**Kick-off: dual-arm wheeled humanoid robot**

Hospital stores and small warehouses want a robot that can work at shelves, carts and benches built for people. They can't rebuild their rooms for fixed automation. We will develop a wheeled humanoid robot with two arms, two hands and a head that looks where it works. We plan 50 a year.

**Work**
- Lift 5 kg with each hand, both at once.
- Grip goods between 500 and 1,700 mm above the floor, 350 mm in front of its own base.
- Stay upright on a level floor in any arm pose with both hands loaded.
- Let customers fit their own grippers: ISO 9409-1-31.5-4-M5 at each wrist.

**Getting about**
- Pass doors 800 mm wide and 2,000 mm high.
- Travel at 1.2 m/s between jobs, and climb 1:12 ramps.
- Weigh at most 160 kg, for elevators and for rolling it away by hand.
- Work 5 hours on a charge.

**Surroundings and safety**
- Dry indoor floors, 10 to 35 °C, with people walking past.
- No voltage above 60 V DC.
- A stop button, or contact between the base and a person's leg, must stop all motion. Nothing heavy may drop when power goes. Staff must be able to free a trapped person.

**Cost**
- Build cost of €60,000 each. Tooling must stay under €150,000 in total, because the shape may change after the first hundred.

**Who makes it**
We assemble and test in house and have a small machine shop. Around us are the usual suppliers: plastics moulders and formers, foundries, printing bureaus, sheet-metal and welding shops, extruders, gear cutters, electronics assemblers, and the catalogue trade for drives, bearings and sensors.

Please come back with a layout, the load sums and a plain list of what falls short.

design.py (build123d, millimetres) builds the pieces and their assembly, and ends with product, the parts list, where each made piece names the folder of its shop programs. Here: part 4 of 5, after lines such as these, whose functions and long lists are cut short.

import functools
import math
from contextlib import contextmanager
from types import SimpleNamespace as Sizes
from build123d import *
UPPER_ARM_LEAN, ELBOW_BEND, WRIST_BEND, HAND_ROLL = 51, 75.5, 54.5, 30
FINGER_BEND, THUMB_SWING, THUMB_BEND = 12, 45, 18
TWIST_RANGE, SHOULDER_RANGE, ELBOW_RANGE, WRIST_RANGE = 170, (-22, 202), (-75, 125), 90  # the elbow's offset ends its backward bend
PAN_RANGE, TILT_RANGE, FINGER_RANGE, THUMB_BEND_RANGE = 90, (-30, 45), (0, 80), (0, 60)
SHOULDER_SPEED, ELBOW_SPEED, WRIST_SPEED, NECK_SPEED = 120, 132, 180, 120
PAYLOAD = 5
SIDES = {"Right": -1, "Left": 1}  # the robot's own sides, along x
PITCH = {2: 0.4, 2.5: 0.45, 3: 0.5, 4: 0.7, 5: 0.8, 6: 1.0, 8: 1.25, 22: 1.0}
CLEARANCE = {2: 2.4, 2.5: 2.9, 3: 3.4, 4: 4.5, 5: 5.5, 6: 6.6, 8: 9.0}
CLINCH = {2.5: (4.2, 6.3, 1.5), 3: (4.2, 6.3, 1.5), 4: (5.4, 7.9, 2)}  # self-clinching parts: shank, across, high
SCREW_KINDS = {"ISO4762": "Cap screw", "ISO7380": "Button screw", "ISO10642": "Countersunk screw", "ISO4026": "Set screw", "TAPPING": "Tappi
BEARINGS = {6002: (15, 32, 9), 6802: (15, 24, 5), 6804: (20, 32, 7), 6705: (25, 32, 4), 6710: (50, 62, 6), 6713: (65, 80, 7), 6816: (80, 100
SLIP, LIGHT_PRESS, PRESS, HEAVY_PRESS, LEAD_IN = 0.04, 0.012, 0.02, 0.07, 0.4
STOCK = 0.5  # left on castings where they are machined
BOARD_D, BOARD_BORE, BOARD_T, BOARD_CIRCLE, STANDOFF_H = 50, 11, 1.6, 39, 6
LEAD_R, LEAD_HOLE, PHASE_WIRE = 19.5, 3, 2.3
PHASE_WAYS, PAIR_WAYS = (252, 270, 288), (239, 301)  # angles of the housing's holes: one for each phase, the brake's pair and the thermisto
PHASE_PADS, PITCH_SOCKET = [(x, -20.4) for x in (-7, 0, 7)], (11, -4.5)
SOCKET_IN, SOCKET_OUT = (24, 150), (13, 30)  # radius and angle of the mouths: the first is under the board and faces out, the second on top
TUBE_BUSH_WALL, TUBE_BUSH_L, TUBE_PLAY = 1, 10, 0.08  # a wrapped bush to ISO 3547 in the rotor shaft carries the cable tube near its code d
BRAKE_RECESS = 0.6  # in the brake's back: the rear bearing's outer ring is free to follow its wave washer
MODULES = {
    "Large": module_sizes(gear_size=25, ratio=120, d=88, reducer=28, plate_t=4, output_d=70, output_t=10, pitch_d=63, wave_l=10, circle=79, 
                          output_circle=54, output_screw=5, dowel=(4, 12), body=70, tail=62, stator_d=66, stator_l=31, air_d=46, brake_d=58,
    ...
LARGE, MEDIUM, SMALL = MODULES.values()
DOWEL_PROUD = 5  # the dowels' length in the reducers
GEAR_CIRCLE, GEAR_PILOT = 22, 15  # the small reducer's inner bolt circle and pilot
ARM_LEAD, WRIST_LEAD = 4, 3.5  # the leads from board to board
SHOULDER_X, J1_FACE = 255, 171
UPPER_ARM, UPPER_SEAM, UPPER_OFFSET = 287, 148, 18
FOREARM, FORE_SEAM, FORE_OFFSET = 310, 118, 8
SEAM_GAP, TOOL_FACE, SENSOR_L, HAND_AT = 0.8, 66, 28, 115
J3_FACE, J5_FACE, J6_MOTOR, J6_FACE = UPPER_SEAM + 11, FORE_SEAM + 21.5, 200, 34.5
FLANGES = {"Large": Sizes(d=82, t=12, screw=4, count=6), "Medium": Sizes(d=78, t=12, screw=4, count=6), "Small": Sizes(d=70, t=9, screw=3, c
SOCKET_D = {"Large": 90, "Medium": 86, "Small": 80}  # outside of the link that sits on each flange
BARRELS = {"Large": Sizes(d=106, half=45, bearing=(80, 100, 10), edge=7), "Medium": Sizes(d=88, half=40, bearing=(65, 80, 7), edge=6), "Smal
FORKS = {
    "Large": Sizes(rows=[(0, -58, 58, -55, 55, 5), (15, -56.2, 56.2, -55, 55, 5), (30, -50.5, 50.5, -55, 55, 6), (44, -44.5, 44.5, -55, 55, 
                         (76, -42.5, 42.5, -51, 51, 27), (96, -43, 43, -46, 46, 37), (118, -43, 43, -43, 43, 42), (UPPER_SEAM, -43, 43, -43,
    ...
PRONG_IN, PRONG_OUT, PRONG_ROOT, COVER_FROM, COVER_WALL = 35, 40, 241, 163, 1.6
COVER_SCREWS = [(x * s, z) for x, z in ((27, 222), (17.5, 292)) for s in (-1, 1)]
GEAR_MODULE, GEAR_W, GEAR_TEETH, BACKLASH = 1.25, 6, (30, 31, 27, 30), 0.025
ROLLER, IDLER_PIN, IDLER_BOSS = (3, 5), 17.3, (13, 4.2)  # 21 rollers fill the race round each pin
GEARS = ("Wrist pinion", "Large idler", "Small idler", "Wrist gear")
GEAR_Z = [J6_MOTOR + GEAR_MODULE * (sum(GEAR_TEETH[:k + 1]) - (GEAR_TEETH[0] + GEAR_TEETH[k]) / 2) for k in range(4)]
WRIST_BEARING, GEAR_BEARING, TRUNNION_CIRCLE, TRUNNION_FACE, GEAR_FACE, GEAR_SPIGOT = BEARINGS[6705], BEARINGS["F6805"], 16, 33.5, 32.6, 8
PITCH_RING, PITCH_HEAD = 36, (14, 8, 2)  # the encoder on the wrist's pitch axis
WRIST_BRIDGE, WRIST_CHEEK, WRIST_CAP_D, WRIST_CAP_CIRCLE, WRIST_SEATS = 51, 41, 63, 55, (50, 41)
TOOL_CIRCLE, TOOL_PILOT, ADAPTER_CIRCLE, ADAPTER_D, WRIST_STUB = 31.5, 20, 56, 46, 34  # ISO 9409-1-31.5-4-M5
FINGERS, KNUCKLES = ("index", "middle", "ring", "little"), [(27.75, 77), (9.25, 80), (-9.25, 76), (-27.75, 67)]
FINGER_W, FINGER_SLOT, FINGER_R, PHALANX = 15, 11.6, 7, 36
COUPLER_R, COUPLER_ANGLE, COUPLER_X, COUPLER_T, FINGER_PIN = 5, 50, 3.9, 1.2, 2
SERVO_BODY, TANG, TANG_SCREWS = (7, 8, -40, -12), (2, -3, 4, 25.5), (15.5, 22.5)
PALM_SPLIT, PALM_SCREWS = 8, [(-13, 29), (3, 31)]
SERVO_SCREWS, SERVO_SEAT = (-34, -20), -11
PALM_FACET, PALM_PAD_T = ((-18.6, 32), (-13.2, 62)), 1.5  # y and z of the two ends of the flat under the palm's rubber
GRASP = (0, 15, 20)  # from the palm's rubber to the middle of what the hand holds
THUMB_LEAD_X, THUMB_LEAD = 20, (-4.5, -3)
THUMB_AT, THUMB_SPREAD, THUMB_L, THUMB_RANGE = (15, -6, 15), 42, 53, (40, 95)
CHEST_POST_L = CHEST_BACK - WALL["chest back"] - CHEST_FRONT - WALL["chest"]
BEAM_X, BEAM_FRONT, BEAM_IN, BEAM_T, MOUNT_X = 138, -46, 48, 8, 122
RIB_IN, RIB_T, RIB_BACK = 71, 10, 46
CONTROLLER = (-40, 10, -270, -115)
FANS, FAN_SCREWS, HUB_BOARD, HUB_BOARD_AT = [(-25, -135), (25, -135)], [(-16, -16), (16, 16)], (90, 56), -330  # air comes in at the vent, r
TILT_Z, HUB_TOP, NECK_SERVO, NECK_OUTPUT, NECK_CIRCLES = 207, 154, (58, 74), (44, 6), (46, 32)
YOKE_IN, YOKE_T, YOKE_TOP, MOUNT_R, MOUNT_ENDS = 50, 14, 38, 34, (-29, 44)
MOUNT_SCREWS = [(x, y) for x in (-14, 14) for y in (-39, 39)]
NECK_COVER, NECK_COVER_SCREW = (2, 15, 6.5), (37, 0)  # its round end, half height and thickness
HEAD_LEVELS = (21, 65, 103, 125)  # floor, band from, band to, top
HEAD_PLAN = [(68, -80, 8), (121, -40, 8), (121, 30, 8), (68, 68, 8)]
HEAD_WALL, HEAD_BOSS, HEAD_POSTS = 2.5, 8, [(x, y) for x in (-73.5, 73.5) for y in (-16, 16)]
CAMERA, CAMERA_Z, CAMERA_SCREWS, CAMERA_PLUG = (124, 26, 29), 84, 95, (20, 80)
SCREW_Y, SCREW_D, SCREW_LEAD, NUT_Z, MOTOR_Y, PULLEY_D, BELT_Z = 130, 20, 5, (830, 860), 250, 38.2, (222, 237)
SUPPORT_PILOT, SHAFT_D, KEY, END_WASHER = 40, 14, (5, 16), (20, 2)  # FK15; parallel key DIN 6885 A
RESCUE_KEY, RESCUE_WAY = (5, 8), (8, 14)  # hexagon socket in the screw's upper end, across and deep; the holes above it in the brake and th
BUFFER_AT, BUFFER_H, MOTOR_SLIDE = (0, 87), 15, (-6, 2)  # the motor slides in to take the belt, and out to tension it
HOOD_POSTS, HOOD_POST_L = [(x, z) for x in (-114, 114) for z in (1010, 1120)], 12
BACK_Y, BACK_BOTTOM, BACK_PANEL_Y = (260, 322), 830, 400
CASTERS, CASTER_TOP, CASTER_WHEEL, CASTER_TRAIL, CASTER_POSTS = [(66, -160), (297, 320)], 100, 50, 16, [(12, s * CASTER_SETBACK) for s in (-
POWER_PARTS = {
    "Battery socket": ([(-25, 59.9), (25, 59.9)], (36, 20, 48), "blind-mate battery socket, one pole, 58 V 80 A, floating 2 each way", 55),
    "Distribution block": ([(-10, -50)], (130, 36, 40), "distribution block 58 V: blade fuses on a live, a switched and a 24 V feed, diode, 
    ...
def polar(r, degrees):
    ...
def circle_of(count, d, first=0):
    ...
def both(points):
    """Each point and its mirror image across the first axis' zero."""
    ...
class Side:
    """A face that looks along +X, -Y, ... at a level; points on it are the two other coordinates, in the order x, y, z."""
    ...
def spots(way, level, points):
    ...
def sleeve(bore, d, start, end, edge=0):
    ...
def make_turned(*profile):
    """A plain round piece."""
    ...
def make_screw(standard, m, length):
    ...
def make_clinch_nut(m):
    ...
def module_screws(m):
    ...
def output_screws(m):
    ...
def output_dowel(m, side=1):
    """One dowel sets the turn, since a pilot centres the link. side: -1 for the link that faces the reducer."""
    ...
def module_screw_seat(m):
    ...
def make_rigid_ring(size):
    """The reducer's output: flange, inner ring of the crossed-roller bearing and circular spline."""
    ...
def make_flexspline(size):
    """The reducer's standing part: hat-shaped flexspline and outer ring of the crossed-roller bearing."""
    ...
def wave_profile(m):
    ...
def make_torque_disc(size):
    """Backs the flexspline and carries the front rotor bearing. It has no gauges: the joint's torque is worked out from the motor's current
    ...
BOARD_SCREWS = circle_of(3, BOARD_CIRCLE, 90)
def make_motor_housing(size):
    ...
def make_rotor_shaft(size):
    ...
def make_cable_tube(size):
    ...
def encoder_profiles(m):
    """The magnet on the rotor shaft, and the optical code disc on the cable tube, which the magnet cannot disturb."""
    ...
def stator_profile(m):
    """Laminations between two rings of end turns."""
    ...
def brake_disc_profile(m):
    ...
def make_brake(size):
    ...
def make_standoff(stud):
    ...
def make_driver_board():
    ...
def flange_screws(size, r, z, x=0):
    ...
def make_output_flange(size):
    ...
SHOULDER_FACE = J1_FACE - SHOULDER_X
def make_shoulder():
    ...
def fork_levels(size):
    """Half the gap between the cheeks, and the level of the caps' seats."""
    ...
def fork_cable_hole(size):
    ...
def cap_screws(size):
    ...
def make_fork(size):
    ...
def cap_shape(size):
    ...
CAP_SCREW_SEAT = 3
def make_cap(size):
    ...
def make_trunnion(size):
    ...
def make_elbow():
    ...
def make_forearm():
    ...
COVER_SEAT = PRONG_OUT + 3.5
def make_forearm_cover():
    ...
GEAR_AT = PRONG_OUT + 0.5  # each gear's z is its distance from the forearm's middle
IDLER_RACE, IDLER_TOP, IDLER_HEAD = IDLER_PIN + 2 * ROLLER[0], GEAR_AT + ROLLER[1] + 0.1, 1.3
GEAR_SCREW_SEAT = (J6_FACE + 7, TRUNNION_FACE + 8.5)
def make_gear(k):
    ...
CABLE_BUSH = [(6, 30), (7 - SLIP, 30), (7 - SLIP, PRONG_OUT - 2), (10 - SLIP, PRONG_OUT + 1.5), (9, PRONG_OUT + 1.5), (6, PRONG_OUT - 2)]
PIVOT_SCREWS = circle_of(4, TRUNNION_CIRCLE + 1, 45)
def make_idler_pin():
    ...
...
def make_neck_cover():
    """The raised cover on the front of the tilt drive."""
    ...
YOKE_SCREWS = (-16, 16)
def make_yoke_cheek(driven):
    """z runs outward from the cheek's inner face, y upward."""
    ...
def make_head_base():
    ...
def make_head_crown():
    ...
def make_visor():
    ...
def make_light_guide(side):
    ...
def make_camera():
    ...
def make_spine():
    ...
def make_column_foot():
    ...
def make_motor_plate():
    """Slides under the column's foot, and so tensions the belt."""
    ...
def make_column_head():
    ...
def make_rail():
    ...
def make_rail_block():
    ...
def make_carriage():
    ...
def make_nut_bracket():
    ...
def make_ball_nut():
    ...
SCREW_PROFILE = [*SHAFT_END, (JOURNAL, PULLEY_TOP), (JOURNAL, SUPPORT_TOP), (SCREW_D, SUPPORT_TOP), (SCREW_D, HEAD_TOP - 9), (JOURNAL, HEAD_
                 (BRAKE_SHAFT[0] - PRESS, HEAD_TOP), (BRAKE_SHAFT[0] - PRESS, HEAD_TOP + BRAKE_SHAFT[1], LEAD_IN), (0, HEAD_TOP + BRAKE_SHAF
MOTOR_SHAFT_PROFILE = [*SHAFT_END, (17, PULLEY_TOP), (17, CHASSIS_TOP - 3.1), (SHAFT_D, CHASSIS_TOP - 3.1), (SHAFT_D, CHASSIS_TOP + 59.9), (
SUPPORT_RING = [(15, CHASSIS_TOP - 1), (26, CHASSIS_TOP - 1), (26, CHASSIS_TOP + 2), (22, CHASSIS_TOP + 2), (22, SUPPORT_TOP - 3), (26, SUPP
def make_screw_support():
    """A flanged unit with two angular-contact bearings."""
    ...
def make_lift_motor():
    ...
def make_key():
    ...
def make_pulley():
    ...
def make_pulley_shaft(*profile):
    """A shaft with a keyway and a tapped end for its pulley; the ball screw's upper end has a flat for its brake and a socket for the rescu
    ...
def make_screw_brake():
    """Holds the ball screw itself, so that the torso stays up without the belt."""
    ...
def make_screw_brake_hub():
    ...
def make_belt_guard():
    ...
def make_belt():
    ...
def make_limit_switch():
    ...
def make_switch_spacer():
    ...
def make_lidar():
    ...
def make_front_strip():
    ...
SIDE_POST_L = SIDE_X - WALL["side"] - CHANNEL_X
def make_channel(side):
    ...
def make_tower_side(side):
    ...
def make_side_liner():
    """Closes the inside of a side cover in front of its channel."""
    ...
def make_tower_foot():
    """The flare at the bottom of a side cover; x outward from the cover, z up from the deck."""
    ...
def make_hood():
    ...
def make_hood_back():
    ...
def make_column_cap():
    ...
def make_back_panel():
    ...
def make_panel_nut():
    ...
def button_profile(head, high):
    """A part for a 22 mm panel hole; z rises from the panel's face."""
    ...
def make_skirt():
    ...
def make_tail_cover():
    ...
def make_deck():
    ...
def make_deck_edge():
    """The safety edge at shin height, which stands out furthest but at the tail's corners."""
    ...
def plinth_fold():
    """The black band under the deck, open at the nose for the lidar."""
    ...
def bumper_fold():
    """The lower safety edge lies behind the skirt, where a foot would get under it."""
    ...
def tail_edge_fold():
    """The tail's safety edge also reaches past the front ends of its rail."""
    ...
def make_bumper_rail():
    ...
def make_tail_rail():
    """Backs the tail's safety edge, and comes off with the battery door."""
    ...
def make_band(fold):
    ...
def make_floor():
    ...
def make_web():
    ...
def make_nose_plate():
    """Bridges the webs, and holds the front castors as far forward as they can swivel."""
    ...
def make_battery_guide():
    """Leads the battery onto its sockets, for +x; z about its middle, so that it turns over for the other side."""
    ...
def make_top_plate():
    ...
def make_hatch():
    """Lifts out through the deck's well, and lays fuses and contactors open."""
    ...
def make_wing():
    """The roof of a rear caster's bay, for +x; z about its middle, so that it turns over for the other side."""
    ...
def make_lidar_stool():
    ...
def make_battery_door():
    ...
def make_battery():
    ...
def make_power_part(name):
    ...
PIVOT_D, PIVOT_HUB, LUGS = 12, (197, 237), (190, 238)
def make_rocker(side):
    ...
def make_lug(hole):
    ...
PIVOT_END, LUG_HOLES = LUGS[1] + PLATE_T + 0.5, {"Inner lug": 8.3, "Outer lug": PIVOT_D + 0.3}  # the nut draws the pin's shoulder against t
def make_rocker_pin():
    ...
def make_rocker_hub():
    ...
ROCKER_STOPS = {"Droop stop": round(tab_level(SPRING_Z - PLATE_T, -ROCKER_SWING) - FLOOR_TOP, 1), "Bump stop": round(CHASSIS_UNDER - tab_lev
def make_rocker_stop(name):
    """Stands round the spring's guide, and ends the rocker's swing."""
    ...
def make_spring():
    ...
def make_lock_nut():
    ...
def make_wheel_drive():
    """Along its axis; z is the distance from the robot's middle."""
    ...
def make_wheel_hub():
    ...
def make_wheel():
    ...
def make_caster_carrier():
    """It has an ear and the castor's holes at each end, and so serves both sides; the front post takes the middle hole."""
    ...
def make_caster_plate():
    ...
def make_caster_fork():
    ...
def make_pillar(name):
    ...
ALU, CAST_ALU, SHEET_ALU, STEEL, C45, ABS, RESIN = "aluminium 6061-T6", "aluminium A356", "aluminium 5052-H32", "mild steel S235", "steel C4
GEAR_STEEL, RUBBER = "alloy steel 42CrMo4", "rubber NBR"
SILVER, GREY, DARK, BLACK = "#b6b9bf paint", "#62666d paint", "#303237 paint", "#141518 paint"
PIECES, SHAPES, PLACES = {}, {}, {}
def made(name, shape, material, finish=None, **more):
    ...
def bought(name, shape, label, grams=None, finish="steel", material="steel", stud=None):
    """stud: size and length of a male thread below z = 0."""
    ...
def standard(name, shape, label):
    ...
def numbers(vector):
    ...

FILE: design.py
def list_modules():
    for size, m in MODULES.items():
        grams, (_, seat, _) = iter(m.grams), m.bearing
        reducer = f"strain wave reducer size {m.gear_size}, high-torque series, {m.ratio}:1, hollow, with crossed-roller bearing and lip seal"
        motor = f"frameless servo motor {m.stator_d} x {m.stator_l}, 48 V {m.watts} W, with thermistor"
        brake = f"spring-applied brake 24 V 6 W, {m.brake_nm} N m, back recessed {seat + 1} x {BRAKE_RECESS}"
        bought(f"{size} rigid ring", make_rigid_ring(size), reducer, next(grams))
        bought(f"{size} flexspline", make_flexspline(size), reducer, next(grams))
        bought(f"{size} wave generator", make_turned(*wave_profile(m)), reducer, next(grams))
        bought(f"{size} output seal", make_turned(*sleeve(m.output_d - 4, m.output_d + 0.1, 2.5, 4.5)), reducer, 1, "black rubber", "rubber NBR")
        bought(f"{size} stator", make_turned(*stator_profile(m)), motor, next(grams), "copper")
        bought(f"{size} rotor", make_turned(*sleeve(m.collar + SLIP, m.air_d - 1, m.stator_at + 2.5, m.stator_at + m.stator_l - 2.5)), motor, next(grams))
        bought(f"{size} brake", make_brake(size), brake, next(grams), "blackened steel")
        bought(f"{size} brake disc", make_turned(*brake_disc_profile(m)), brake, 8)
        bought(f"{size} wave washer", make_turned(*sleeve(seat - 4, seat - 0.2, 0, 0.5)), f"wave spring washer for a {seat} bearing, 2 free, 0.5 fitted")
        magnet, disc = encoder_profiles(m)
        bought(f"{size} motor encoder ring", make_turned(*magnet), f"two-pole encoder magnet ring, bore {magnet[0][0]:.0f}", None, "dark grey plastic")
        bought(f"{size} output encoder ring", make_turned(*disc), f"reflective absolute code disc on an aluminium hub, bore {disc[0][0]:.0f}", None, "aluminium", "aluminium")
        made(f"{size} motor housing", make_motor_housing(size), ALU)
        made(f"{size} torque disc", make_torque_disc(size), ALU)
        made(f"{size} rotor shaft", make_rotor_shaft(size), C45)
        made(f"{size} cable tube", make_cable_tube(size), "stainless steel 304")
        made(f"{size} output flange", make_output_flange(size), ALU)
        made(f"{size} cap", make_cap(size), ALU, SILVER)
    for d, length in {m.dowel: None for m in MODULES.values()}:
        bought(f"Dowel {d}x{length}", make_turned((0, 0), (d + PRESS, 0, 0.4), (d + PRESS, length, 0.4), (0, length)), f"oversize dowel pin {d + PRESS:g} x {length}, hardened")
    for bore, d in {(m.tube[0], m.bush_seat): None for m in MODULES.values()}:
        bush = make_turned(*sleeve(bore + SLIP, d + 2 * PRESS, 0, TUBE_BUSH_L, 0.3))  # its bore closes to size as it is pressed in
        bought(f"Tube bush {bore}x{d}", bush, f"plain bush {bore} x {d} x {TUBE_BUSH_L}, PTFE lined", None, "bronze")
    for stud in (10, 12):
        bought(f"Standoff with {stud} stud", make_standoff(stud), f"hexagon standoff M2.5 x {STANDOFF_H}, male {stud}", 1, "brass", "brass", stud=(2.5, stud))
    made("Driver board", make_driver_board(), "FR4", "green")


def list_arm():
    for name, shape in (("Shoulder", make_shoulder()), ("Large fork", make_fork("Large")), ("Elbow", make_elbow()), ("Medium fork", make_fork("Medium")), ("Forearm", make_forearm()),
                        ("Wrist cross", make_wrist_cross()), ("Wrist fork", make_wrist_fork())):
        made(name, shape, CAST_ALU, GREY if name == "Wrist cross" else SILVER)
    for size in FORKS:
        made(f"{size} trunnion", make_trunnion(size), ALU)
    for k, name in enumerate(GEARS):
        made(name, make_gear(k), GEAR_STEEL)
    made("Idler pin", make_idler_pin(), C45)
    bought("Idler rollers", make_turned(*sleeve(IDLER_PIN, IDLER_RACE, GEAR_AT, GEAR_AT + ROLLER[1])), "set of 21 bearing rollers {} x {} DIN 5402, in grease".format(*ROLLER), 6)
    encoder, (w, length, t) = f"ring encoder {PITCH_RING} with read head {PITCH_HEAD[0]} x {PITCH_HEAD[1]} x {PITCH_HEAD[2]}, 5 V, quadrature, 16 bit", PITCH_HEAD
    bought("Pitch encoder ring", make_turned(*sleeve(WRIST_BEARING[0] + 2 + SLIP, PITCH_RING, PRONG_OUT + 0.3, PRONG_OUT + 1.5)), encoder, 3, "dark grey plastic")
    bought("Pitch encoder head", make_box(-w / 2, w / 2, PRONG_OUT, PRONG_OUT + t, -length, 0), encoder, 1, "green plastic", "FR4")
    made("Wrist pivot", make_wrist_pivot(), C45)
    bought("Cable bush", make_turned(*CABLE_BUSH), "flared cable bush 6 x 7", None, "white plastic", "PA6")
    made("Wrist cap", make_wrist_cap(), ALU, SILVER)
    made("Forearm cover", make_forearm_cover(), RESIN, SILVER)
    made("Hand adapter", make_hand_adapter(), ALU)
    bought("Force sensor", make_force_sensor(), "six-axis force sensor 200 N 7 N m, 12 to 60 V 2 W, ISO 9409-1-31.5-4-M5", 220, "aluminium", "aluminium")

def list_hand():
    servo = "micro worm servo 12 V 3 W, 0.9 N m, self-locking, with encoder"
    bought("Finger servo", make_finger_servo(), servo, 24, "dark grey plastic", "aluminium")
    bought("Finger sector", make_finger_sector(), servo, 7)
    bought("Hand controller", make_hand_controller(), "six-channel servo controller with push button, 12 to 60 V in, 12 V 2 A out, CAN", 5, "green plastic", "FR4")
    made("Phalanx", make_phalanx(), ALU)
    made("Coupler", make_coupler(), "stainless steel 304")
    for name in ("Fingertip", "Little fingertip"):
        made(name, make_fingertip(name), RESIN, DARK)
    made("Thumb tip", make_thumb_tip(), RESIN, DARK)
    made("Finger pad", make_finger_pad(), RUBBER, "#303237 rubber")
    made("Palm pad", make_palm_pad(), RUBBER, "#303237 rubber")
    for side in SIDES:
        made(f"{side} palm", make_palm(side), RESIN, DARK)
        made(f"{side} hand back", make_hand_back(side), RESIN, SILVER)
        made(f"{side} thumb root", make_thumb_root(side), RESIN, DARK)
    pin = lambda d, length: make_turned((0, 0), (d, 0, 0.2), (d, length, 0.2), (0, length))
    standard("Pin 2x8", pin(FINGER_PIN, 8), "ISO2338 2x8")
    bought("Pin 2x14", pin(FINGER_PIN + PRESS, 14), "oversize dowel pin 2.02 x 14, hardened")


def list_torso():
    made("Rib", make_rib(), ALU)
    made("Upper beam plate", make_beam_plate(1), ALU)
    made("Lower beam plate", make_beam_plate(-1), ALU)
    made("Shoulder mount", make_shoulder_mount(), ALU)
    made("Beam web", make_beam_web(), SHEET_ALU)
    made("Torso panel", make_torso_panel(), SHEET_ALU, DARK)
    made("Hub board", make_hub_board(), "FR4", "green")
    made("Cable clamp", make_cable_clamp(), "PETG", "black plastic")
    bought("Grommet", make_turned((20, -2), (27, -2, 1), (27, 0), (TRUNK_HOLE, 0), (TRUNK_HOLE, 2), (30, 2), (30, 4, 1), (20, 4)), "cable grommet 20 for a 24 hole in 2 sheet", 3, "black rubber", "rubber EPDM")
    standard("Clinch standoff", make_turned(*sleeve(2.5, CLINCH[2.5][0], 0, STANDOFF_H + 2)), f"STANDOFF M2.5x{STANDOFF_H + 2}")
    made("Chest", make_chest(), ABS, SILVER)
    made("Chest back", make_chest_back(), ABS, SILVER)
    made("Chest post", make_post(CHEST_POST_L), ABS, "black plastic")
    made("Front collar", make_collar(-1), RESIN, DARK)
    made("Rear collar", make_collar(1), RESIN, DARK)
    made("Belly", make_belly(), ABS, SILVER)
    made("Window", make_window(), "PC", "#2d4ba0 clear")
    made("Vent cover", make_vent_cover(), RESIN, GREY)
    made("Belly sole", make_belly_sole(), SHEET_ALU, DARK)
    bought("Controller", make_controller(), "robot controller with AI module, 24 V 90 W, CAN FD, Ethernet, USB", 1600, "dark grey paint", "aluminium")
    bought("Fan", make_fan(), "fan 40 x 10, 24 V 1 W", 16, "black plastic", "PBT")
    bought("Speaker", make_box(-13.9, 13.9, SPEAKER_AT[0] - 3, SPEAKER_AT[0] + 4, SPEAKER_AT[1] - 9.9, SPEAKER_AT[1] + 10), "speaker 28 x 20, 4 ohm 2 W", 8, "black plastic", "ABS")


def list_head():
    servo = "hollow geared servo 24 V 30 W, 3 N m, with absolute encoder and driver"
    bought("Neck servo", make_neck_servo(), servo, 390, BLACK, "aluminium")
    bought("Neck servo output", make_neck_output(), servo, 50, BLACK, "aluminium")
    made("Neck hub", make_neck_hub(), ALU, BLACK)
    made("Tilt mount", make_tilt_mount(), ALU, BLACK)
    made("Neck cover", make_neck_cover(), RESIN, DARK)
    made("Driven cheek", make_yoke_cheek(True), ALU, BLACK)
    made("Idler cheek", make_yoke_cheek(False), ALU, BLACK)
    made("Head base", make_head_base(), RESIN, DARK)
    made("Head crown", make_head_crown(), RESIN, SILVER)
    made("Visor", make_visor(), RESIN, BLACK)
    for side, s in SIDES.items():
        made(f"{side} light guide", make_light_guide(s), RESIN, "#7fe3f2 clear")
    x = HEAD_PLAN[1][0] - 0.5 - HEAD_WALL
    bought("Head light", make_box(x - 2.5, x, -30, 26, 76, 86), "LED strip cyan 24 V 1 W", 3, "#19d3f0 plastic", "FR4")
    bought("Depth camera", make_camera(), "depth camera 124 x 29 x 26, USB 5 V 3.5 W", 116, "#1b1c20 paint", "aluminium")


def list_tower():
    made("Spine", make_spine(), "aluminium 6063-T6", BLACK)
    for name, shape in (("Column foot", make_column_foot()), ("Column head", make_column_head()), ("Carriage", make_carriage()), ("Nut bracket", make_nut_bracket()), ("Buffer post", make_pillar("Buffer post"))):
        made(name, shape, ALU)
    made("Motor plate", make_motor_plate(), STEEL, "zinc steel")
    made("Switch spacer", make_switch_spacer(), SHEET_ALU)
    made("Front strip", make_front_strip(), SHEET_ALU)
    made("Back panel", make_back_panel(), SHEET_ALU, DARK)
    made("Hood", make_hood(), ABS, SILVER)
    made("Hood back", make_hood_back(), ABS, DARK)
    made("Hood post", make_post(HOOD_POST_L), ABS, "black plastic")
    made("Side post", make_post(SIDE_POST_L), ABS, "black plastic")
    made("Side liner", make_side_liner(), ABS, SILVER)
    made("Belt guard", make_belt_guard(), RESIN, "black plastic")
    made("Column cap", make_column_cap(), RESIN, SILVER)
    made("Tower foot", make_tower_foot(), RESIN, SILVER)
    for side, s in SIDES.items():
        made(f"{side} channel", make_channel(s), SHEET_ALU, BLACK)
        made(f"{side} tower side", make_tower_side(s), ABS, SILVER)
    screw, motor, support = f"ball screw {SCREW_D} x {SCREW_LEAD}, ends machined, hexagon socket {RESCUE_KEY[0]} in the upper one, with flanged nut", "servo motor 48 V 400 W 1.27 N m, flange 60, with brake and absolute encoder", "ball screw support unit FK15, two angular-contact bearings and locknut"
    bought("Rail", make_rail(), "profile rail size 20, 710 long", 1570)
    bought("Runner block", make_rail_block(), "runner block size 20", 300)
    bought("Ball screw", make_pulley_shaft(*SCREW_PROFILE), screw, 2150)
    bought("Ball nut", make_ball_nut(), screw, 300)
    bought("Screw support", make_screw_support(), support, 330, "blackened steel")
    bought("Screw support sleeve", make_turned(*SUPPORT_RING), support, 60)
    bought("Lift motor", make_lift_motor(), motor, 1500, BLACK, "aluminium")
    bought("Lift motor shaft", make_pulley_shaft(*MOTOR_SHAFT_PROFILE), motor)
    bought("Pulley", make_pulley(), "toothed pulley HTD 5M, 24 teeth, bore 14 with keyway", 60, "aluminium", "aluminium")
    bought("Key", make_key(), "parallel key DIN 6885 A {0} x {0} x {1}".format(*KEY))
    bought("End washer", make_turned(*sleeve(CLEARANCE[5], END_WASHER[0], -END_WASHER[1], 0)), "shaft end washer 5.5 x {} x {}".format(*END_WASHER))
    brake = "spring-applied brake 24 V 7 W, 1 N m, bore 10 with flat, back open 8"
    bought("Screw brake", make_screw_brake(), brake, 210, "blackened steel")
    bought("Screw brake hub", make_screw_brake_hub(), brake, 25)
    bought("Belt", make_belt(), "toothed belt HTD 360-5M-15", 20, "black rubber", "rubber")
    bought("Buffer", make_turned((0, -8), (5, -8), (5, 0), (20, 0), (20, BUFFER_H, 2), (0, BUFFER_H)), "rubber buffer 20 x 15, stud M5", 10, "black rubber", "rubber", stud=(5, 8))
    bought("Limit switch", make_limit_switch(), "inductive proximity switch 40 x 12 x 7, range 4, 24 V, normally closed", 12, "black plastic", "PBT")
    bought("Lidar", make_lidar(), "360 degree lidar 24 V 6.5 W, Ethernet", 265, "#25272b paint", "aluminium")
    bought("Tail light", make_box(-7, 7, BACK_PANEL_Y, BACK_PANEL_Y + 16, 560, 720), "LED light bar red 24 V 2 W", 35, "#d2202a plastic", "PC")
    for name, head, high, label, finish in (("Stop button", 40, 34, "emergency stop button, two normally closed contacts 24 V 3 A", "red plastic"),
                                            ("Reset button", 24, 17, "push button, lit blue, one normally open contact 24 V 3 A", "blue plastic"),
                                            ("Brake release", 26, 22, "key switch, sprung back to off from either side, 24 V 10 A", "black plastic"),
                                            ("Main switch", 26, 22, "key isolator switch 48 V 63 A", "black plastic"), ("Charging socket", 24, 18, "charging socket 58 V 20 A with pilot contact", "black plastic")):
        bought(name, make_turned(*button_profile(head, high)), label, 70, finish, "PA6", stud=(22, 12))
    bought("Panel nut", make_panel_nut(), "panel nut M22 x 1", 4, "black plastic", "PA6")


def list_base():
    for name, shape in (("Floor", make_floor()), ("Web", make_web()), ("Wing", make_wing()), *((name, make_lug(hole)) for name, hole in LUG_HOLES.items()),
                        ("Top plate", make_top_plate()), ("Nose plate", make_nose_plate()), ("Battery guide", make_battery_guide()), ("Bumper rail", make_bumper_rail()), ("Hatch", make_hatch()), ("Plinth", make_band(plinth_fold)),
                        ("Deck post", make_pillar("Deck post")), ("Lidar stool", make_lidar_stool()), ("Battery door", make_battery_door()), ("Tail rail", make_tail_rail()), ("Rocker hub", make_rocker_hub()),
                        ("Caster carrier", make_caster_carrier()), *((f"{side} rocker", make_rocker(s)) for side, s in SIDES.items())):
        made(name, shape, STEEL, BLACK)
    made("Rear caster post", make_pillar("Rear caster post"), ALU)
    made("Spring guide", make_pillar("Spring guide"), C45, "zinc steel")
    for name in ROCKER_STOPS:
        made(name, make_rocker_stop(name), ALU)
    made("Rocker pin", make_rocker_pin(), C45, threads=[{"male": True, "d": 8, "pitch": PITCH[8], "from": [0, 0, LUGS[0] - 12], "to": [0, 0, LUGS[0] + 2]}])
    made("Rocker spring", make_spring(), "spring steel")
    made("Deck", make_deck(), SHEET_ALU, DARK)
    made("Skirt", make_skirt(), ABS, SILVER)
    made("Tail cover", make_tail_cover(), ABS, DARK)
    drive, caster = "wheel drive: servo motor 48 V 400 W with brake and encoder, planetary gearbox 15:1", "swivel castor 50, polyurethane, 80 kg"
    bought("Wheel drive", make_wheel_drive(), drive, 2600, BLACK, "aluminium")
    bought("Wheel drive hub", make_wheel_hub(), drive, 420)
    bought("Wheel", make_wheel(), "polyurethane wheel 160 x 50 on an aluminium centre", 1100, "#2b2b2e rubber", "polyurethane")
    bought("Caster plate", make_caster_plate(), caster, 230, "zinc steel")
    bought("Caster fork", make_caster_fork(), caster, 170, "zinc steel")
    bought("Caster wheel", make_turned(*sleeve(8.1, CASTER_WHEEL, -11, 11, 1.5)), caster, 70, "#2b2b2e rubber", "polyurethane")
    bought("Rocker bush", make_turned((PIVOT_D + 0.02, -0.45), (20, -0.45), (20, 0), (PIVOT_D + 2 + 2 * PRESS, 0), (PIVOT_D + 2 + 2 * PRESS, 15), (PIVOT_D + 0.02, 15)), "flanged plain bush 12 x 14 x 15, PTFE lined", 5, "bronze")
    bought("Bumper", make_band(bumper_fold), "safety edge 32 x 8, two channels 24 V", 450, "black rubber", "rubber EPDM")
    bought("Tail edge", make_band(tail_edge_fold), "safety edge 32 x 8, made up with four corners and active ends, two channels 24 V", 390, "black rubber", "rubber EPDM")
    bought("Deck edge", make_deck_edge(), "safety edge 14 x 12 for a plate's rim, made up as a ring, two channels 24 V", 420, "#303237 rubber", "rubber EPDM")
    bought("Battery", make_battery(), "LiFePO4 battery 48 V 30 Ah, with protection circuit, thermistors and two blind-mate poles", 14000, "dark grey paint")
    for name, (_, _, label, grams) in POWER_PARTS.items():
        bought(name, make_power_part(name), label, grams, "grey plastic", "PA6")
    standard("Lock nut M8", make_lock_nut(), "ISO7040 M8")


# ================================================================ assembly plan
BODIES, JOINS, JOINTS, COUPLES, LOOPS, STOPS, SPRINGS, DRIVES, TOOLS, CABLES, GROUPS, WHEELS = {"base": []}, [], [], [], [], [], [], [], [], [], [], []
HERE, HUB_SOCKETS = Location(), RIB_BACK - STANDOFF_H - BOARD_T - 8
ALONG = {"+X": Rot(Y=90), "-X": Rot(Y=-90), "+Y": Rot(X=-90), "-Y": Rot(X=90), "+Z": HERE, "-Z": Rot(X=180)}  # turns z that way


class Bench:
    """Places pieces in a frame, on a body, and notes the steps that bring them in."""

    def __init__(self, frame=HERE, body="base", steps=None):
        self.frame, self.body, self.steps = frame, body, [] if steps is None else steps

    def at(self, place=HERE, body=None):
        return Bench(self.frame * place, body or self.body, self.steps)

    def aside(self, place=HERE, body=None):
        """A bench of its own, for a sub-assembly."""
        return Bench(self.frame * place, body or self.body)

    def point(self, *p):
        return numbers((self.frame * Pos(*p)).position)

    def way(self, way):
        way = Side(way, 0).out if isinstance(way, str) else Vector(way).normalized()
        return numbers((self.frame * Pos(way)).position - self.frame.position)

    def copy(self, name, place=HERE, body=None):
        PLACES.setdefault(name, []).append(self.frame * place)
        copy = f"{name}-{len(PLACES[name])}"
        BODIES.setdefault(body or self.body, []).append(copy)
        return copy

    def step(self, copies, way, travel):
        """way: where the copies come from, or a list of moves from their place outward."""
        move = {"path": [[c * length for c in self.way(w)] for w, length in way]} if isinstance(way, list) else {"from": self.way(way), "travel": travel}
        self.steps.append({"put": list(copies), **(move if self.steps else {})})
        return copies

    def put(self, name, way="+Z", travel=0, place=HERE, body=None, **joins):
        """joins: how it is joined, and to which copy, such as glue=housing."""
        copy = self.step([self.copy(name, place, body)], way, travel)[0]
        JOINS.extend([copy, other, how] for how, other in joins.items())
        return copy

    def several(self, name, way, travel, places, **joins):
        copies = self.step([self.copy(name, place) for place in places], way, travel)
        JOINS.extend([copy, other, how] for how, other in joins.items() for copy in copies)
        return copies

    def mount(self, group, name, way, travel=0):
        name = f"{name} {1 + sum(g['group'].rsplit(' ', 1)[0] == name for g in GROUPS)}"
        GROUPS.append({"group": name, "steps": group.steps})
        self.step(["@" + name], way, travel)

    def screws(self, kind, m, length, where):
        name = f"{SCREW_KINDS[kind]} {'M' * (kind != 'TAPPING')}{m}x{length}"
        standard(name, make_screw(kind, m, length), f"{kind} {name.split()[-1]}")
        for out in dict.fromkeys(tuple(out) for _, out in where):
            self.several(name, out, length + 2 * m + 2, [Location(Plane(at, z_dir=out)) for at, other in where if tuple(other) == out])

    def dowel(self, m, where, link):
        """where: the spot at which its outer end lies."""
        d, length = m.dowel
        self.several(f"Dowel {d}x{length}", where[0][1], 20, [Location(Plane(at, z_dir=-out)) for at, out in where], press=link)

    def clinch_nuts(self, m, where, sheet):
        """where: spots on the face that their bodies stand on."""
        standard(f"Clinch nut M{m}", make_clinch_nut(m), f"CLINCH M{m}")
        for out in dict.fromkeys(tuple(out) for _, out in where):
            self.several(f"Clinch nut M{m}", out, 8, [Location(Plane(at, z_dir=out)) for at, other in where if tuple(other) == out], press=sheet)

    def bearing(self, number, way, travel, place, inner, outer):
        """inner, outer: the bodies that the rings turn with."""
        return self.step([self.copy(f"Bearing {number} inner ring", place, inner), self.copy(f"Bearing {number} outer ring", place, outer)], way, travel)

    def joint(self, name, on, moves, axis, span=None, kind="hinge", **more):
        JOINTS.append({"name": name, "type": kind, "on": on, "moves": moves, "at": self.point(0, 0, 0), "axis": self.way(axis), **({"range": list(span)} if span else {}), **more})

    def run(self, *points):
        """Points of a cable on this body."""
        return [(self.body, self.point(*p)) for p in points]


def cable(d, points, finish="black rubber"):
    """Through each point it heads between its two neighbours."""
    legs = [(Vector(b) - Vector(a)).normalized() for (_, a), (_, b) in zip(points, points[1:])]
    ways = [numbers((a + b).normalized()) for a, b in zip(legs[:1] + legs, legs + legs[-1:])]
    CABLES.append({"d": d, "finish": finish, "through": [[body, at, way] for (body, at), way in zip(points, ways)]})


def two_leads(d, points, apart):
    """Plus and minus, side by side."""
    for s, finish in ((1, "red plastic"), (-1, "black plastic")):
        cable(d, [(body, numbers(Vector(at) + Vector(apart) * s)) for body, at in points], finish)


def drive(joint, by, rated, peak, speed, brake=True):
    DRIVES.append({"joint": joint, "by": list(by), "rated": rated, "peak": peak, "speed": speed, "brake": brake})


def press(a, b):
    JOINS.append([a, b, "press"])


def bearing_number(size):
    return next(number for number, sizes in BEARINGS.items() if sizes == size)


def from_hub(x):
    """From a socket on the hub board's upper edge up behind the controller."""
    return [(x, HUB_SOCKETS, HUB_BOARD_AT + 21), (x, 20, HUB_BOARD_AT + 45), (x, 20, -180)]


# ---------------------------------------------------------------- a joint module
def fit_board(bench, m):
    bench.put("Driver board", "+Z", 25, Pos(Z=m.board_at))
    bench.screws("ISO7380", 2.5, 5, spots("+Z", m.board_at + BOARD_T, BOARD_SCREWS))


def lead_root(m, angle):
    """Where a lead leaves the stator's end turns for the brake's slot and the housing's hole at this angle."""
    (x, _), r = polar(LEAD_R, angle), max(LEAD_R, m.air_d / 2 + 3)
    return x, -math.sqrt(r * r - x * x), m.stator_at + m.stator_l


def fit_module(stand, turn, size, joint, speed, follows=None, board_last=False):
    """stand and turn: benches at the output face, z pointing back, on the link that holds the module and on the one that it turns.
    board_last: the board is left off; it comes later from behind, with its lead on."""
    m, rotor = MODULES[size], joint + " rotor"
    number, width, far = bearing_number(m.bearing), m.bearing[2], m.board_at
    unit = stand.aside()
    housing = unit.put(f"{size} motor housing")
    unit.put(f"{size} wave washer", "-Z", far, Pos(Z=m.floor_at + width))
    rear, _ = unit.bearing(number, "-Z", far, Pos(Z=m.floor_at), rotor, stand.body)
    _, disc = unit.step([unit.copy(f"{size} brake"), unit.copy(f"{size} brake disc", body=rotor)], "-Z", far)
    unit.several(f"Standoff with {10 if m is SMALL else 12} stud", "+Z", 20, [Pos(x, y, m.back) for x, y in BOARD_SCREWS])
    stator = unit.put(f"{size} stator", "-Z", far, glue=housing)

    spindle = stand.aside(body=rotor)
    shaft = spindle.put(f"{size} rotor shaft")
    spindle.put(f"Tube bush {m.tube[0]}x{m.bush_seat}", "+Z", 25, Pos(Z=m.bush_at), press=shaft)
    magnets = spindle.put(f"{size} rotor", "-Z", far, glue=shaft)
    unit.mount(spindle, "rotor", "-Z", far)
    front, located = unit.bearing(number, "-Z", far, Pos(Z=m.front_bearing), rotor, stand.body)
    unit.put(f"{size} torque disc", "-Z", far, press=located)
    flexspline, wave = unit.copy(f"{size} flexspline"), unit.copy(f"{size} wave generator", body=rotor)
    ring = turn.copy(f"{size} rigid ring")
    unit.step([flexspline, wave, ring, turn.copy(f"{size} output seal")], "-Z", far)
    for seated in (rear, front, wave):
        press(seated, shaft)
    JOINS.append([disc, shaft, "glue"])  # only its hub is bonded
    tube = unit.put(f"{size} cable tube", "-Z", far + 5, body=turn.body, glue=ring)
    unit.put(f"{size} motor encoder ring", "+Z", 15, body=rotor, glue=shaft)
    unit.put(f"{size} output encoder ring", "+Z", 15, body=turn.body, glue=tube)
    stand.mount(unit, "joint module", "-Z", far + 10)
    stand.screws("ISO4762", *m.screw, spots("-Z", module_screw_seat(m), module_screws(m)))
    if not board_last:
        fit_board(unit, m)

    stand.joint(rotor, stand.body, rotor, "+Z")
    driver, sense = follows or (joint, 1)
    COUPLES.append({"follows": rotor, "drive": driver, "ratio": -m.ratio * sense, "between": [wave, ring], "unit": True})
    drive(joint, (stator, magnets), m.rated, m.peak, speed)
    for a, pad in zip(PHASE_WAYS, PHASE_PADS):
        cable(PHASE_WIRE, stand.run(lead_root(m, a), *[(*polar(LEAD_R, a), z) for z in (m.floor_at - 2, m.floor_at, m.back - 1)], (*pad, m.board_at)), "orange plastic")
    for a, root in zip(PAIR_WAYS, ([lead_root(m, PAIR_WAYS[0])], [])):
        cable(2, stand.run(*root, *[(*polar(LEAD_R, a), z) for z in (m.floor_at - 2, m.floor_at, m.board_at)]), "white plastic")
    top, (r_in, a_in), (r_out, a_out) = m.board_at + BOARD_T, SOCKET_IN, SOCKET_OUT
    return Sizes(stand=stand, inlet=stand.run((*polar(r_in, a_in), m.board_at - 2)), outlet=stand.run((*polar(r_out, a_out), top + 2)),
                 tube=stand.run((*polar(4, a_out), top + 3), (*polar(-1.8, a_out), top - 4), (0, 0, top - 22)) + turn.run((0, 0, 8)))


def fit_twist(parent, child, size, face, joint, speed, link, clock):
    """A module that turns the next link about its own length; both benches lie on that axis."""
    f, m = FLANGES[size], MODULES[size]
    at_face = Pos(Z=face) * ALONG["-Z"]
    module = fit_module(parent.at(at_face * Rot(Z=clock)), child.at(at_face), size, joint, speed, (joint, -1))
    flange = child.put(f"{size} output flange", "+Z", 20, Pos(Z=face))
    child.dowel(m, spots("+Z", face + m.dowel[1] - DOWEL_PROUD, output_dowel(m, -1)), flange)
    child.screws("ISO4762", m.output_screw, 10 if m is SMALL else 12, spots("+Z", face + 5, output_screws(m)))
    child.put(link, "+Z", 45)
    child.screws("ISO10642", f.screw, 10 if m is SMALL else 12, flange_screws(size, SOCKET_D[size] / 2, face))
    parent.at(Pos(Z=face)).joint(joint, parent.body, child.body, "+Z", (-TWIST_RANGE, TWIST_RANGE))
    return module


def fit_barrel(parent, child, size, joint, speed, clock):
    """The module and the support bearing of a bend; both benches lie at its centre."""
    b = BARRELS[size]
    at_face = Pos(Y=-b.half - 1) * ALONG["+Y"]
    module = fit_module(parent.at(at_face * Rot(Z=clock)), child.at(at_face), size, joint, speed, board_last=True)
    if size == "Small":  # neither its seat nor its support bearing passes a plugged board
        fit_board(module.stand, SMALL)
    return module, *parent.bearing(bearing_number(b.bearing), "+Y", 20, Pos(Y=b.half - b.bearing[2]) * ALONG["+Y"], child.body, parent.body)


def fit_bend(parent, child, size, joint, speed, span, link):
    m, (gap, seat) = MODULES[size], fork_levels(size)
    module, inner, outer = fit_barrel(parent, child, size, joint, speed, -60)
    press(outer, link)
    fork = child.put(f"{size} fork", [("-Y", STOCK + 0.1), ("+Z", 140)])
    child.dowel(m, spots("-Y", -seat, output_dowel(m, -1)), fork)
    press(inner, child.put(f"{size} trunnion", "+Y", 30, Pos(Y=seat) * ALONG["-Y"], press=fork))
    fit_board(module.stand, m)  # through the trunnion, in whose bore it lies
    child.screws("ISO4762", m.output_screw, 6 + 2 * m.output_screw, spots("-Y", -seat, output_screws(m)))
    for way in ("-Y", "+Y"):
        cap = child.at(ALONG[way] * Pos(Z=seat))
        cap.put(f"{size} cap", "+Z", 15)
        cap.screws("ISO4762", 2.5, 8, spots("+Z", CAP_SCREW_SEAT, cap_screws(size)))
    parent.joint(joint, parent.body, child.body, "+Y", span)
    mouth, out = fork_cable_hole(size)
    module.tube += child.run((0, -gap + 2, 0), (0, -seat - 1, 4), (0, -seat - 4.5, 15), (0, -seat - 2, mouth.Z - 18), mouth, mouth - out * 20, mouth - out * 31)
    return module


def last(name):
    return f"{name}-{len(PLACES[name])}"


# ---------------------------------------------------------------- hand
def fingertip_bend():
    """The angle of the fingertip on its phalanx at which the coupler closes."""
    fixed = Vector(0, *coupler_point(1))
    pin = lambda a: (Rot(X=FINGER_BEND) * Pos(Z=PHALANX) * Rot(X=a) * Pos(0, *coupler_point(-1))).position
    low, high = 0, 90
    for _ in range(40):
        middle = (low + high) / 2
        low, high = (middle, high) if (pin(middle) - fixed).length > COUPLER_L else (low, middle)
    return low, fixed, pin(low)


def fit_servo(bench, joint, moves, angle, span, way, travel):
    """A worm servo whose sector stands at an angle; gives the bench of the sector, and the case."""
    sector = bench.at(Rot(X=angle), moves)
    pair = bench.step([bench.copy("Finger servo"), sector.copy("Finger sector")], way, travel)
    bench.joint(joint, bench.body, moves, "+X", [end - angle for end in span])
    drive(joint, pair, 0.6, 0.9, 120)  # it has no brake: its worm locks itself
    return sector, pair[0]


def tang_screws(bench):
    bench.screws("ISO4762", 2, 8, spots("+Y", TANG[2] + 1.5, [(0, z) for z in TANG_SCREWS]))

def fit_finger(knuckle, name, tip_name):
    bend, fixed, moving = fingertip_bend()
    unit = knuckle.aside()
    phalanx, _ = fit_servo(unit, name, name + " phalanx", FINGER_BEND, FINGER_RANGE, "+Y", 0)
    unit.put("Coupler", "+X", 10, Location(Plane(fixed + Vector(COUPLER_X, 0, 0), x_dir=moving - fixed, z_dir=(1, 0, 0))), name + " coupler")
    tip = phalanx.aside(Pos(Z=PHALANX) * Rot(X=bend), name + " tip")
    bone = tip.put(tip_name)
    tip.put("Pin 2x8", "+X", 15, Pos(-2.5, *coupler_point(-1)) * ALONG["+X"], glue=bone)
    tip.put("Finger pad", "-Y", 10, pad_place(tip_name), glue=bone)
    unit.mount(tip, "fingertip", "-X", 20)
    link = phalanx.put("Phalanx", "+Y", 30)
    tang_screws(phalanx)
    phalanx.put("Pin 2x14", "+X", 20, Pos(-7, 0, PHALANX) * ALONG["+X"], press=link)
    knuckle.mount(unit, "finger", "+Y", 35)
    knuckle.screws("ISO4762", 2, 8, spots("-Y", SERVO_SEAT, [(0, z) for z in SERVO_SCREWS]))
    tip.joint(name + " tip", phalanx.body, tip.body, "+X")
    knuckle.at(Pos(fixed)).joint(name + " coupler", knuckle.body, name + " coupler", "+X")
    LOOPS.append({"between": [name + " coupler", tip.body], "at": knuckle.point(*(moving + Vector(COUPLER_X + COUPLER_T / 2, 0, 0))), "axis": knuckle.way("+X")})


def mirrored(place, side):
    """Where a piece that is alike on both sides of its own x = 0 sits in the left hand."""
    plane, flip = Plane(place), lambda v: Vector(v.X, -v.Y, v.Z)
    return place if side == "Right" else Location(Plane(flip(plane.origin), x_dir=-flip(plane.x_dir), z_dir=flip(plane.z_dir)))


def fit_hand(wrist, side):
    name, back = side.lower(), "+Y" if side == "Right" else "-Y"
    hand = wrist.aside(Pos(Z=HAND_AT) * Rot(Z=HAND_ROLL * Side(back, 0).out.Y))
    palm = hand.put(f"{side} palm")
    for finger, (x, z) in zip(FINGERS, KNUCKLES):
        fit_finger(hand.at(mirrored(Pos(x, 0, z), side)), f"{name} {finger}", "Little fingertip" if finger == "little" else "Fingertip")
    pad = PALM_PAD_AT * Pos(Z=PALM_PAD_T / 2)
    hand.put("Palm pad", (0, -Side(back, 0).out.Y, 0), 15, mirrored(pad, side) * (HERE if side == "Right" else Rot(Y=180)), glue=palm)
    TOOLS.append({"on": palm, "at": hand.at(mirrored(PALM_PAD_AT, side)).point(*GRASP), "payload_kg": PAYLOAD})
    swing, _ = fit_servo(hand.at(mirrored(SWING_FRAME, side)), f"{name} thumb swing", f"{name} thumb root", THUMB_SWING, THUMB_RANGE, "+Y", 50)
    root = swing.put(f"{side} thumb root", "+Z", 50)
    tang_screws(swing)
    place = mirrored(SWING_FRAME * Rot(X=THUMB_SWING) * THUMB_FRAME * Pos(Z=THUMB_L), side)
    tip, case = fit_servo(hand.at(place, swing.body), f"{name} thumb", f"{name} thumb tip", THUMB_BEND, THUMB_BEND_RANGE, "+Z", 45)
    JOINS.append([case, root, "glue"])
    thumb = tip.aside()
    thumb.put("Finger pad", "-Y", 10, pad_place("Thumb tip"), glue=thumb.put("Thumb tip"))
    tip.mount(thumb, "thumb tip", "+Z", 30)
    tang_screws(tip)
    hand.put("Hand controller", back, 15, mirrored(HERE, side))
    hand.put(f"{side} hand back", back, 30)
    hand.at(mirrored(HERE, side)).screws("TAPPING", 2.2, 9.5, spots("+Y", PALM_SPLIT + 3.5, [(x * Side(back, 0).out.Y, z) for x, z in PALM_SCREWS]))
    wrist.mount(hand, "hand", "+Z", 30)
    wrist.at(Rot(Z=90) * Pos(Z=TOOL_FACE + SENSOR_L)).screws("TAPPING", 2.9, 16, [(at - out * 3, out) for at, out in ADAPTER_SCREWS])
    inside = lambda *points: hand.run(*[(x, y * Side(back, 0).out.Y, z) for x, y, z in points])
    two_leads(0.8, inside((-2, 7, HAND_BOARD[2]), (-2, 5, 28), (-2, 2, 20)), (0.45, 0, 0))
    bore = [(SWING_FRAME * Rot(X=THUMB_SWING) * THUMB_FRAME * Pos(*THUMB_LEAD, z)).position for z in (-6, THUMB_L + SERVO_BODY[2])]
    groove = inside(*[(THUMB_LEAD_X, PALM_SPLIT + 1, z) for z in (HAND_BOARD[2], 28, 17)], (THUMB_LEAD_X + 2, 4, THUMB_AT[2]), (THUMB_LEAD_X + 2.5, -4, THUMB_AT[2]))
    two_leads(0.6, groove + [(swing.body, at) for _, at in inside(*map(tuple, bore))], (0.33, 0, 0))
    return inside((38, 4, 4), (20, 4, 4), (4, 4, 4), (-2, 4.3, 5), (-3.5, 5, 10), (-3.5, 6, 24), (-3.5, 6.4, HAND_BOARD[2]))


# ---------------------------------------------------------------- wrist and arm
def fit_trunnion(bench, name, number, prong):
    """Its bearing is pressed on beforehand, by the inner ring, with the trunnion's back on the anvil; then both slide into the prong together."""
    unit = bench.aside()
    trunnion = unit.put(name)
    inner, _ = unit.bearing(number, "-Z", 20, Pos(Z=PRONG_OUT - BEARINGS[number][2]), bench.body, prong)
    press(inner, trunnion)
    bench.mount(unit, "wrist trunnion", "+Z", 20)
    return trunnion


def fit_wrist(forearm, side):
    name, (front, rear) = side.lower(), WRIST_SEATS
    centre = Pos(Z=FOREARM) * Rot(Y=WRIST_BEND)
    cross = forearm.aside(centre * Rot(Z=90), f"{name} wrist")
    fork = cross.at(body=f"{name} hand")
    casting = cross.put("Wrist cross")
    roll, inner, outer = fit_barrel(cross, fork, "Small", f"{name} wrist roll", WRIST_SPEED, 180)
    press(outer, casting)
    link = fork.put("Wrist fork", [("-Y", STOCK + 0.1), ("+Z", 80)])
    fork.dowel(SMALL, spots("-Y", -WRIST_CHEEK, output_dowel(SMALL, -1)), link)
    press(inner, fork.put("Wrist cap", "+Y", 20, Pos(Y=rear) * ALONG["+Y"], press=link))
    fork.screws("ISO4762", 3, 10, spots("-Y", -WRIST_CHEEK, output_screws(SMALL)))
    cap = fork.at(ALONG["-Y"] * Pos(Z=front))
    cap.put("Small cap", "+Z", 15)
    cap.screws("ISO4762", 2.5, 8, spots("+Z", CAP_SCREW_SEAT, cap_shape("Small")[1]))
    fork.put("Force sensor", "+Z", 15, Pos(Z=TOOL_FACE))
    fork.screws("ISO4762", 5, 16, spots("+Z", TOOL_FACE + 8, circle_of(4, TOOL_CIRCLE, 45)))
    fork.put("Hand adapter", "+Z", 10, Pos(Z=TOOL_FACE + SENSOR_L))
    fork.screws("ISO7380", 4, 12, spots("+Z", TOOL_FACE + SENSOR_L + 5, circle_of(4, ADAPTER_CIRCLE, 45)))
    # as on every cross wrist, the roll has its whole range only while the pitch is straight: the controller narrows it to 55 each way at 35 of pitch, 28 as drawn and 15 at 90
    cross.joint(f"{name} wrist roll", cross.body, fork.body, "+Y", (-WRIST_RANGE, WRIST_RANGE), after={f"{name} wrist pitch": -WRIST_BEND})

    # the pitch axis is driven from the forearm through four spur gears; an encoder on the axis closes the loop behind their half degree of play
    joint, arm_link = f"{name} wrist pitch", last("Forearm")
    angles = [-WRIST_BEND]
    for teeth, after in zip(GEAR_TEETH[2::-1], GEAR_TEETH[:0:-1]):  # a tooth of each lies in a gap of the next
        angles.insert(0, 90 - (180 + (90 + angles[0]) * after) % 360 / teeth)
    bodies = [f"{name} {gear.lower()}" for gear in GEARS[:3]] + [cross.body]
    gears = [forearm.at(Pos(Z=GEAR_Z[k]) * ALONG["-Y"] * Rot(Z=angle), bodies[k]) for k, angle in enumerate(angles)]
    pitch = fit_module(forearm.at(Pos(0, -J6_FACE, J6_MOTOR) * ALONG["+Y"] * Rot(Z=-90)), gears[0].at(Pos(Z=J6_FACE) * ALONG["-Z"]), "Small", joint, WRIST_SPEED, (bodies[0], 1), True)
    fit_board(pitch.stand, SMALL)  # the seat is too narrow for a plugged board
    socket = (PITCH_SOCKET[1], SMALL.board_at + BOARD_T + 4 - J6_FACE, J6_MOTOR + PITCH_SOCKET[0])
    forearm.mount(cross, "wrist", "+Z", 110)
    pivot = forearm.at(centre * ALONG["+Y"], cross.body)
    trunnions = [fit_trunnion(gears[3], GEARS[3], "F6805", forearm.body), fit_trunnion(pivot, "Wrist pivot", 6705, forearm.body)]
    gears[3].screws("ISO4762", 4, 16, spots("+Z", GEAR_SCREW_SEAT[1], circle_of(4, TRUNNION_CIRCLE, 45)))
    pivot.screws("ISO4762", 3, 14, spots("+Z", PRONG_OUT + 1.5, PIVOT_SCREWS))
    pivot.put("Cable bush", "+Z", 20, glue=trunnions[1])
    pivot.put("Pitch encoder ring", "+Z", 20, glue=trunnions[1])
    reader = FOREARM - PITCH_RING / 2 - 0.3
    forearm.put("Pitch encoder head", "+Y", 20, Pos(Z=reader), glue=arm_link)
    cable(1.5, forearm.run(*[(-4, PRONG_OUT + 1, z) for z in (reader - PITCH_HEAD[1], 250, 232)], (-5, 39, 217), socket))
    wheels = {3: trunnions[0], 0: gears[0].put(GEARS[0], "+Z", 20)}
    gears[0].screws("ISO4762", 3, 12, spots("+Z", GEAR_SCREW_SEAT[0], circle_of(6, GEAR_CIRCLE)))
    for k in (1, 2):
        idler = gears[k].aside()
        wheels[k] = idler.put(GEARS[k])
        idler.put("Idler rollers", "+Z", 10)
        gears[k].mount(idler, "idler", "+Z", 15)
        pin = gears[k].at(body=forearm.body)
        pin.put("Idler pin", "+Z", 20, glue=arm_link)
        pin.screws("ISO10642", 4, 10, spots("+Z", IDLER_TOP + IDLER_HEAD, [(0, 0)]))
    forearm.at(Pos(Z=FOREARM)).joint(joint, forearm.body, cross.body, "+Y", (-WRIST_RANGE - WRIST_BEND, WRIST_RANGE - WRIST_BEND))  # the controller ends both wrist ranges: they have no stops
    for k in (2, 1, 0):
        forearm.at(Pos(0, -GEAR_AT - GEAR_W / 2, GEAR_Z[k])).joint(bodies[k], forearm.body, bodies[k], "+Y")
        COUPLES.append({"follows": bodies[k], "drive": joint if k == 2 else bodies[k + 1], "ratio": -GEAR_TEETH[k + 1] / GEAR_TEETH[k], "between": [wheels[k], wheels[k + 1]]})
    for turn in (0, 180):
        cover = forearm.at(Rot(Z=turn))
        cover.put("Forearm cover", "-Y", 20)
        cover.screws("ISO4762", 2.5, 8, spots("-Y", -COVER_SEAT, COVER_SCREWS))
    hand = fit_hand(forearm.at(centre, fork.body), side)
    cable(WRIST_LEAD, pitch.outlet + forearm.run((0, 33, 208), (0, 42, 222), (0, 44, 240), (4, 44.5, 280)) + cross.run((44.5, -16, 0), (43, -5, 0), (36, 0, 0), (29, 1.5, 0), (27.7, 10, 0), (27.4, 19, 0)) + roll.inlet)
    cable(WRIST_LEAD, roll.outlet + roll.tube + fork.run((0, -36, 0), (0, -43, 4), (0, -45, 14), (0, -44.5, 30), (0, -44.5, 50), (0, -42, 63), (0, -34, 72)))
    cable(3, fork.run((0, -68, 85), (0, -80, 94), (0, -78, 112), (0, -62, 122)) + hand)
    return pitch


def fit_arm(torso, side):
    name = side.lower()
    root = torso.at(Rot(Z=0 if side == "Right" else 180) * Pos(X=-SHOULDER_X))
    shoulder, upper = root.at(ALONG["-X"], f"{name} shoulder"), root.at(Rot(Y=-UPPER_ARM_LEAN), f"{name} upper arm")
    elbow = upper.at(body=f"{name} elbow")
    barrel = elbow.at(Pos(UPPER_OFFSET, 0, UPPER_ARM))
    lower = barrel.at(Rot(Y=ELBOW_BEND), f"{name} lower arm")
    forearm = lower.at(Pos(X=-FORE_OFFSET), f"{name} forearm")
    raised = 180 - UPPER_ARM_LEAN
    j1 = fit_twist(root.at(ALONG["-X"]), shoulder, "Large", SHOULDER_FACE, f"{name} shoulder pitch", SHOULDER_SPEED, "Shoulder", 30)
    j2 = fit_bend(shoulder, upper, "Large", f"{name} shoulder roll", SHOULDER_SPEED, [end - raised for end in SHOULDER_RANGE], last("Shoulder"))
    j3 = fit_twist(upper, elbow, "Medium", J3_FACE, f"{name} arm twist", ELBOW_SPEED, "Elbow", -60)
    j4 = fit_bend(barrel, lower, "Medium", f"{name} elbow bend", ELBOW_SPEED, [end - ELBOW_BEND for end in ELBOW_RANGE], last("Elbow"))
    j5 = fit_twist(lower.at(Pos(X=-FORE_OFFSET)), forearm, "Small", J5_FACE, f"{name} forearm twist", WRIST_SPEED, "Forearm", -90)
    j6 = fit_wrist(forearm, side)

    s = SIDES[side]
    cable(ARM_LEAD, torso.run(*from_hub(s * 28), (s * 32, 20, -110), (s * 40, 10, -60), (s * 58, 2, -39), (s * 75, 0, -36)) + j1.inlet)
    cable(ARM_LEAD, j1.outlet + j1.tube + shoulder.run((0, 0, -76), (0, 7, -62), (0, 17, -48), (0, 33, -34), (0, 40, -28)) + j2.inlet)
    cable(ARM_LEAD, j2.outlet + j2.tube + j3.inlet)
    cable(ARM_LEAD, j3.outlet + j3.tube + elbow.run((0, 0, J3_FACE + 15), (4, 4, 200), (13, 12, 236), (16, 18, 251), (18, 27, 257.5), (18, 35, 261)) + j4.inlet)
    cable(ARM_LEAD, j4.outlet + j4.tube + j5.inlet)
    cable(ARM_LEAD, j5.outlet + j5.tube + forearm.run((0, 0, 146), (0, 7, 157), (2, 17, 167), (6, 22, 174)) + j6.inlet)


# ---------------------------------------------------------------- torso, neck and head
def fit_head(torso):
    hub, top = torso.at(body="neck"), BEAM_IN + BEAM_T
    hub.put("Neck hub", "+Z", 40)
    hub.screws("ISO4762", 3, 12, spots("+Z", PAN_FACE + 7, circle_of(4, NECK_CIRCLES[1])))
    tilt = hub.aside(Pos(Z=TILT_Z))
    tilt.put("Tilt mount")
    servo = tilt.at(Pos(X=TILT_SERVO_BACK) * ALONG["-X"])
    pair = servo.step([servo.copy("Neck servo"), servo.copy("Neck servo output", body="head")], "+Z", 70)
    tilt.screws("ISO4762", 4, 16, spots("+X", MOUNT_ENDS[1] - 6, circle_of(4, NECK_CIRCLES[0], 45)))
    hub.mount(tilt, "tilt drive", "+Z", 20)
    hub.screws("ISO4762", 4, 12, spots("+Z", HUB_TOP + 5, MOUNT_SCREWS))
    front = hub.at(Pos(Z=TILT_Z))
    front.put("Neck cover", "-Y", 20)
    front.screws("ISO7380", 3, 10, spots("-Y", NECK_COVER_SEAT, [NECK_COVER_SCREW]))

    head = hub.at(Pos(Z=TILT_Z), "head")
    driven, idler = (head.at(Location(Plane((s * YOKE_IN, 0, 0), x_dir=(0, s, 0), z_dir=(s, 0, 0)))) for s in (-1, 1))
    driven.put("Driven cheek", "+Z", 20)
    driven.screws("ISO4762", 3, 12, spots("+Z", 7, circle_of(4, NECK_CIRCLES[1])))
    inner, outer = idler.bearing(6802, "+Z", 15, HERE, "neck", "head")
    press(inner, last("Tilt mount"))
    idler.put("Idler cheek", "+Z", 20, press=outer)
    head.put("Head base", "+Z", 30)
    head.screws("ISO4762", 4, 12, spots("+Z", YOKE_TOP + 4, both([(YOKE_IN + YOKE_T / 2, v) for v in YOKE_SCREWS])))
    head.put("Depth camera", "-Y", 30)
    head.screws("ISO4762", 4, 10, spots("+Y", HEAD_PLAN[0][1] + CAMERA[1] + 4, both([(CAMERA_SCREWS / 2, CAMERA_Z)])))
    band = head.aside()
    visor = band.put("Visor")
    for side, s in SIDES.items():
        guide = band.put(f"{side} light guide", (s, 0, 0), 70, glue=visor)
        band.put("Head light", (-s, 0, 0), 20, Pos(Y=-2) * Rot(Z=90 - 90 * s) * Pos(Y=2), glue=guide)
    head.mount(band, "visor", [("-Y", 5), ("+Z", 50)])
    head.put("Head crown", "+Z", 90)
    head.screws("TAPPING", 2.9, 16, spots("-Z", HEAD_LEVELS[0], HEAD_POSTS))
    torso.at(Pos(Z=PAN_FACE)).joint("neck pan", torso.body, "neck", "+Z", (-PAN_RANGE, PAN_RANGE))
    head.joint("neck tilt", "neck", "head", "+X", TILT_RANGE)
    drive("neck tilt", pair, 3, 6, NECK_SPEED, False)
    cable(4, torso.run(*from_hub(-10), (-6, 20, -110), (-1.5, 2, -40), (-1.5, 0, 30), (-1.5, 0, 100)) + hub.run((-1.5, 0, 150), (0, 0, TILT_Z - NECK_SERVO[0] / 2)))
    cable(3, torso.run(*from_hub(-14), (-10, 20, -110), (-4, 6, -40), (-2, 3, 30), (-2, 3.5, top)))
    way_up = tilt.run((48, 0, 0)) + head.run((56, 0, 2), (58, 0, 12), (58, 0, 42), (58, 0, 58))
    under = hub.run((2.5, 0, 140), (9, 0, HUB_TOP - 2.5), (CAMERA_LEAD_X - 8, 0, HUB_TOP - 2.5), (CAMERA_LEAD_X, 0, HUB_TOP + 6), (CAMERA_LEAD_X, 0, TILT_Z - 10), (CAMERA_LEAD_X + 4, 0, TILT_Z - 2))
    cable(3, torso.run((10, CONTROLLER[1], -130), (10, 16, -110), (4, 4, -40), (2.5, 0, 30), (2.5, 0, 100)) + under + way_up + head.run((30, -20, 74), *[(CAMERA_PLUG[0], HEAD_PLAN[0][1] + CAMERA[1] + dy, CAMERA_PLUG[1]) for dy in (12, 0)]))
    for end in (((95, 0, 74), (115.5, 0, 80)), ((0, 0, 70), (-95, 0, 74), (-115.5, 0, 80))):
        two_leads(1, tilt.run((TILT_SERVO_BACK, 0, 0)) + way_up + head.run(*end), (0, 0.6, 0))
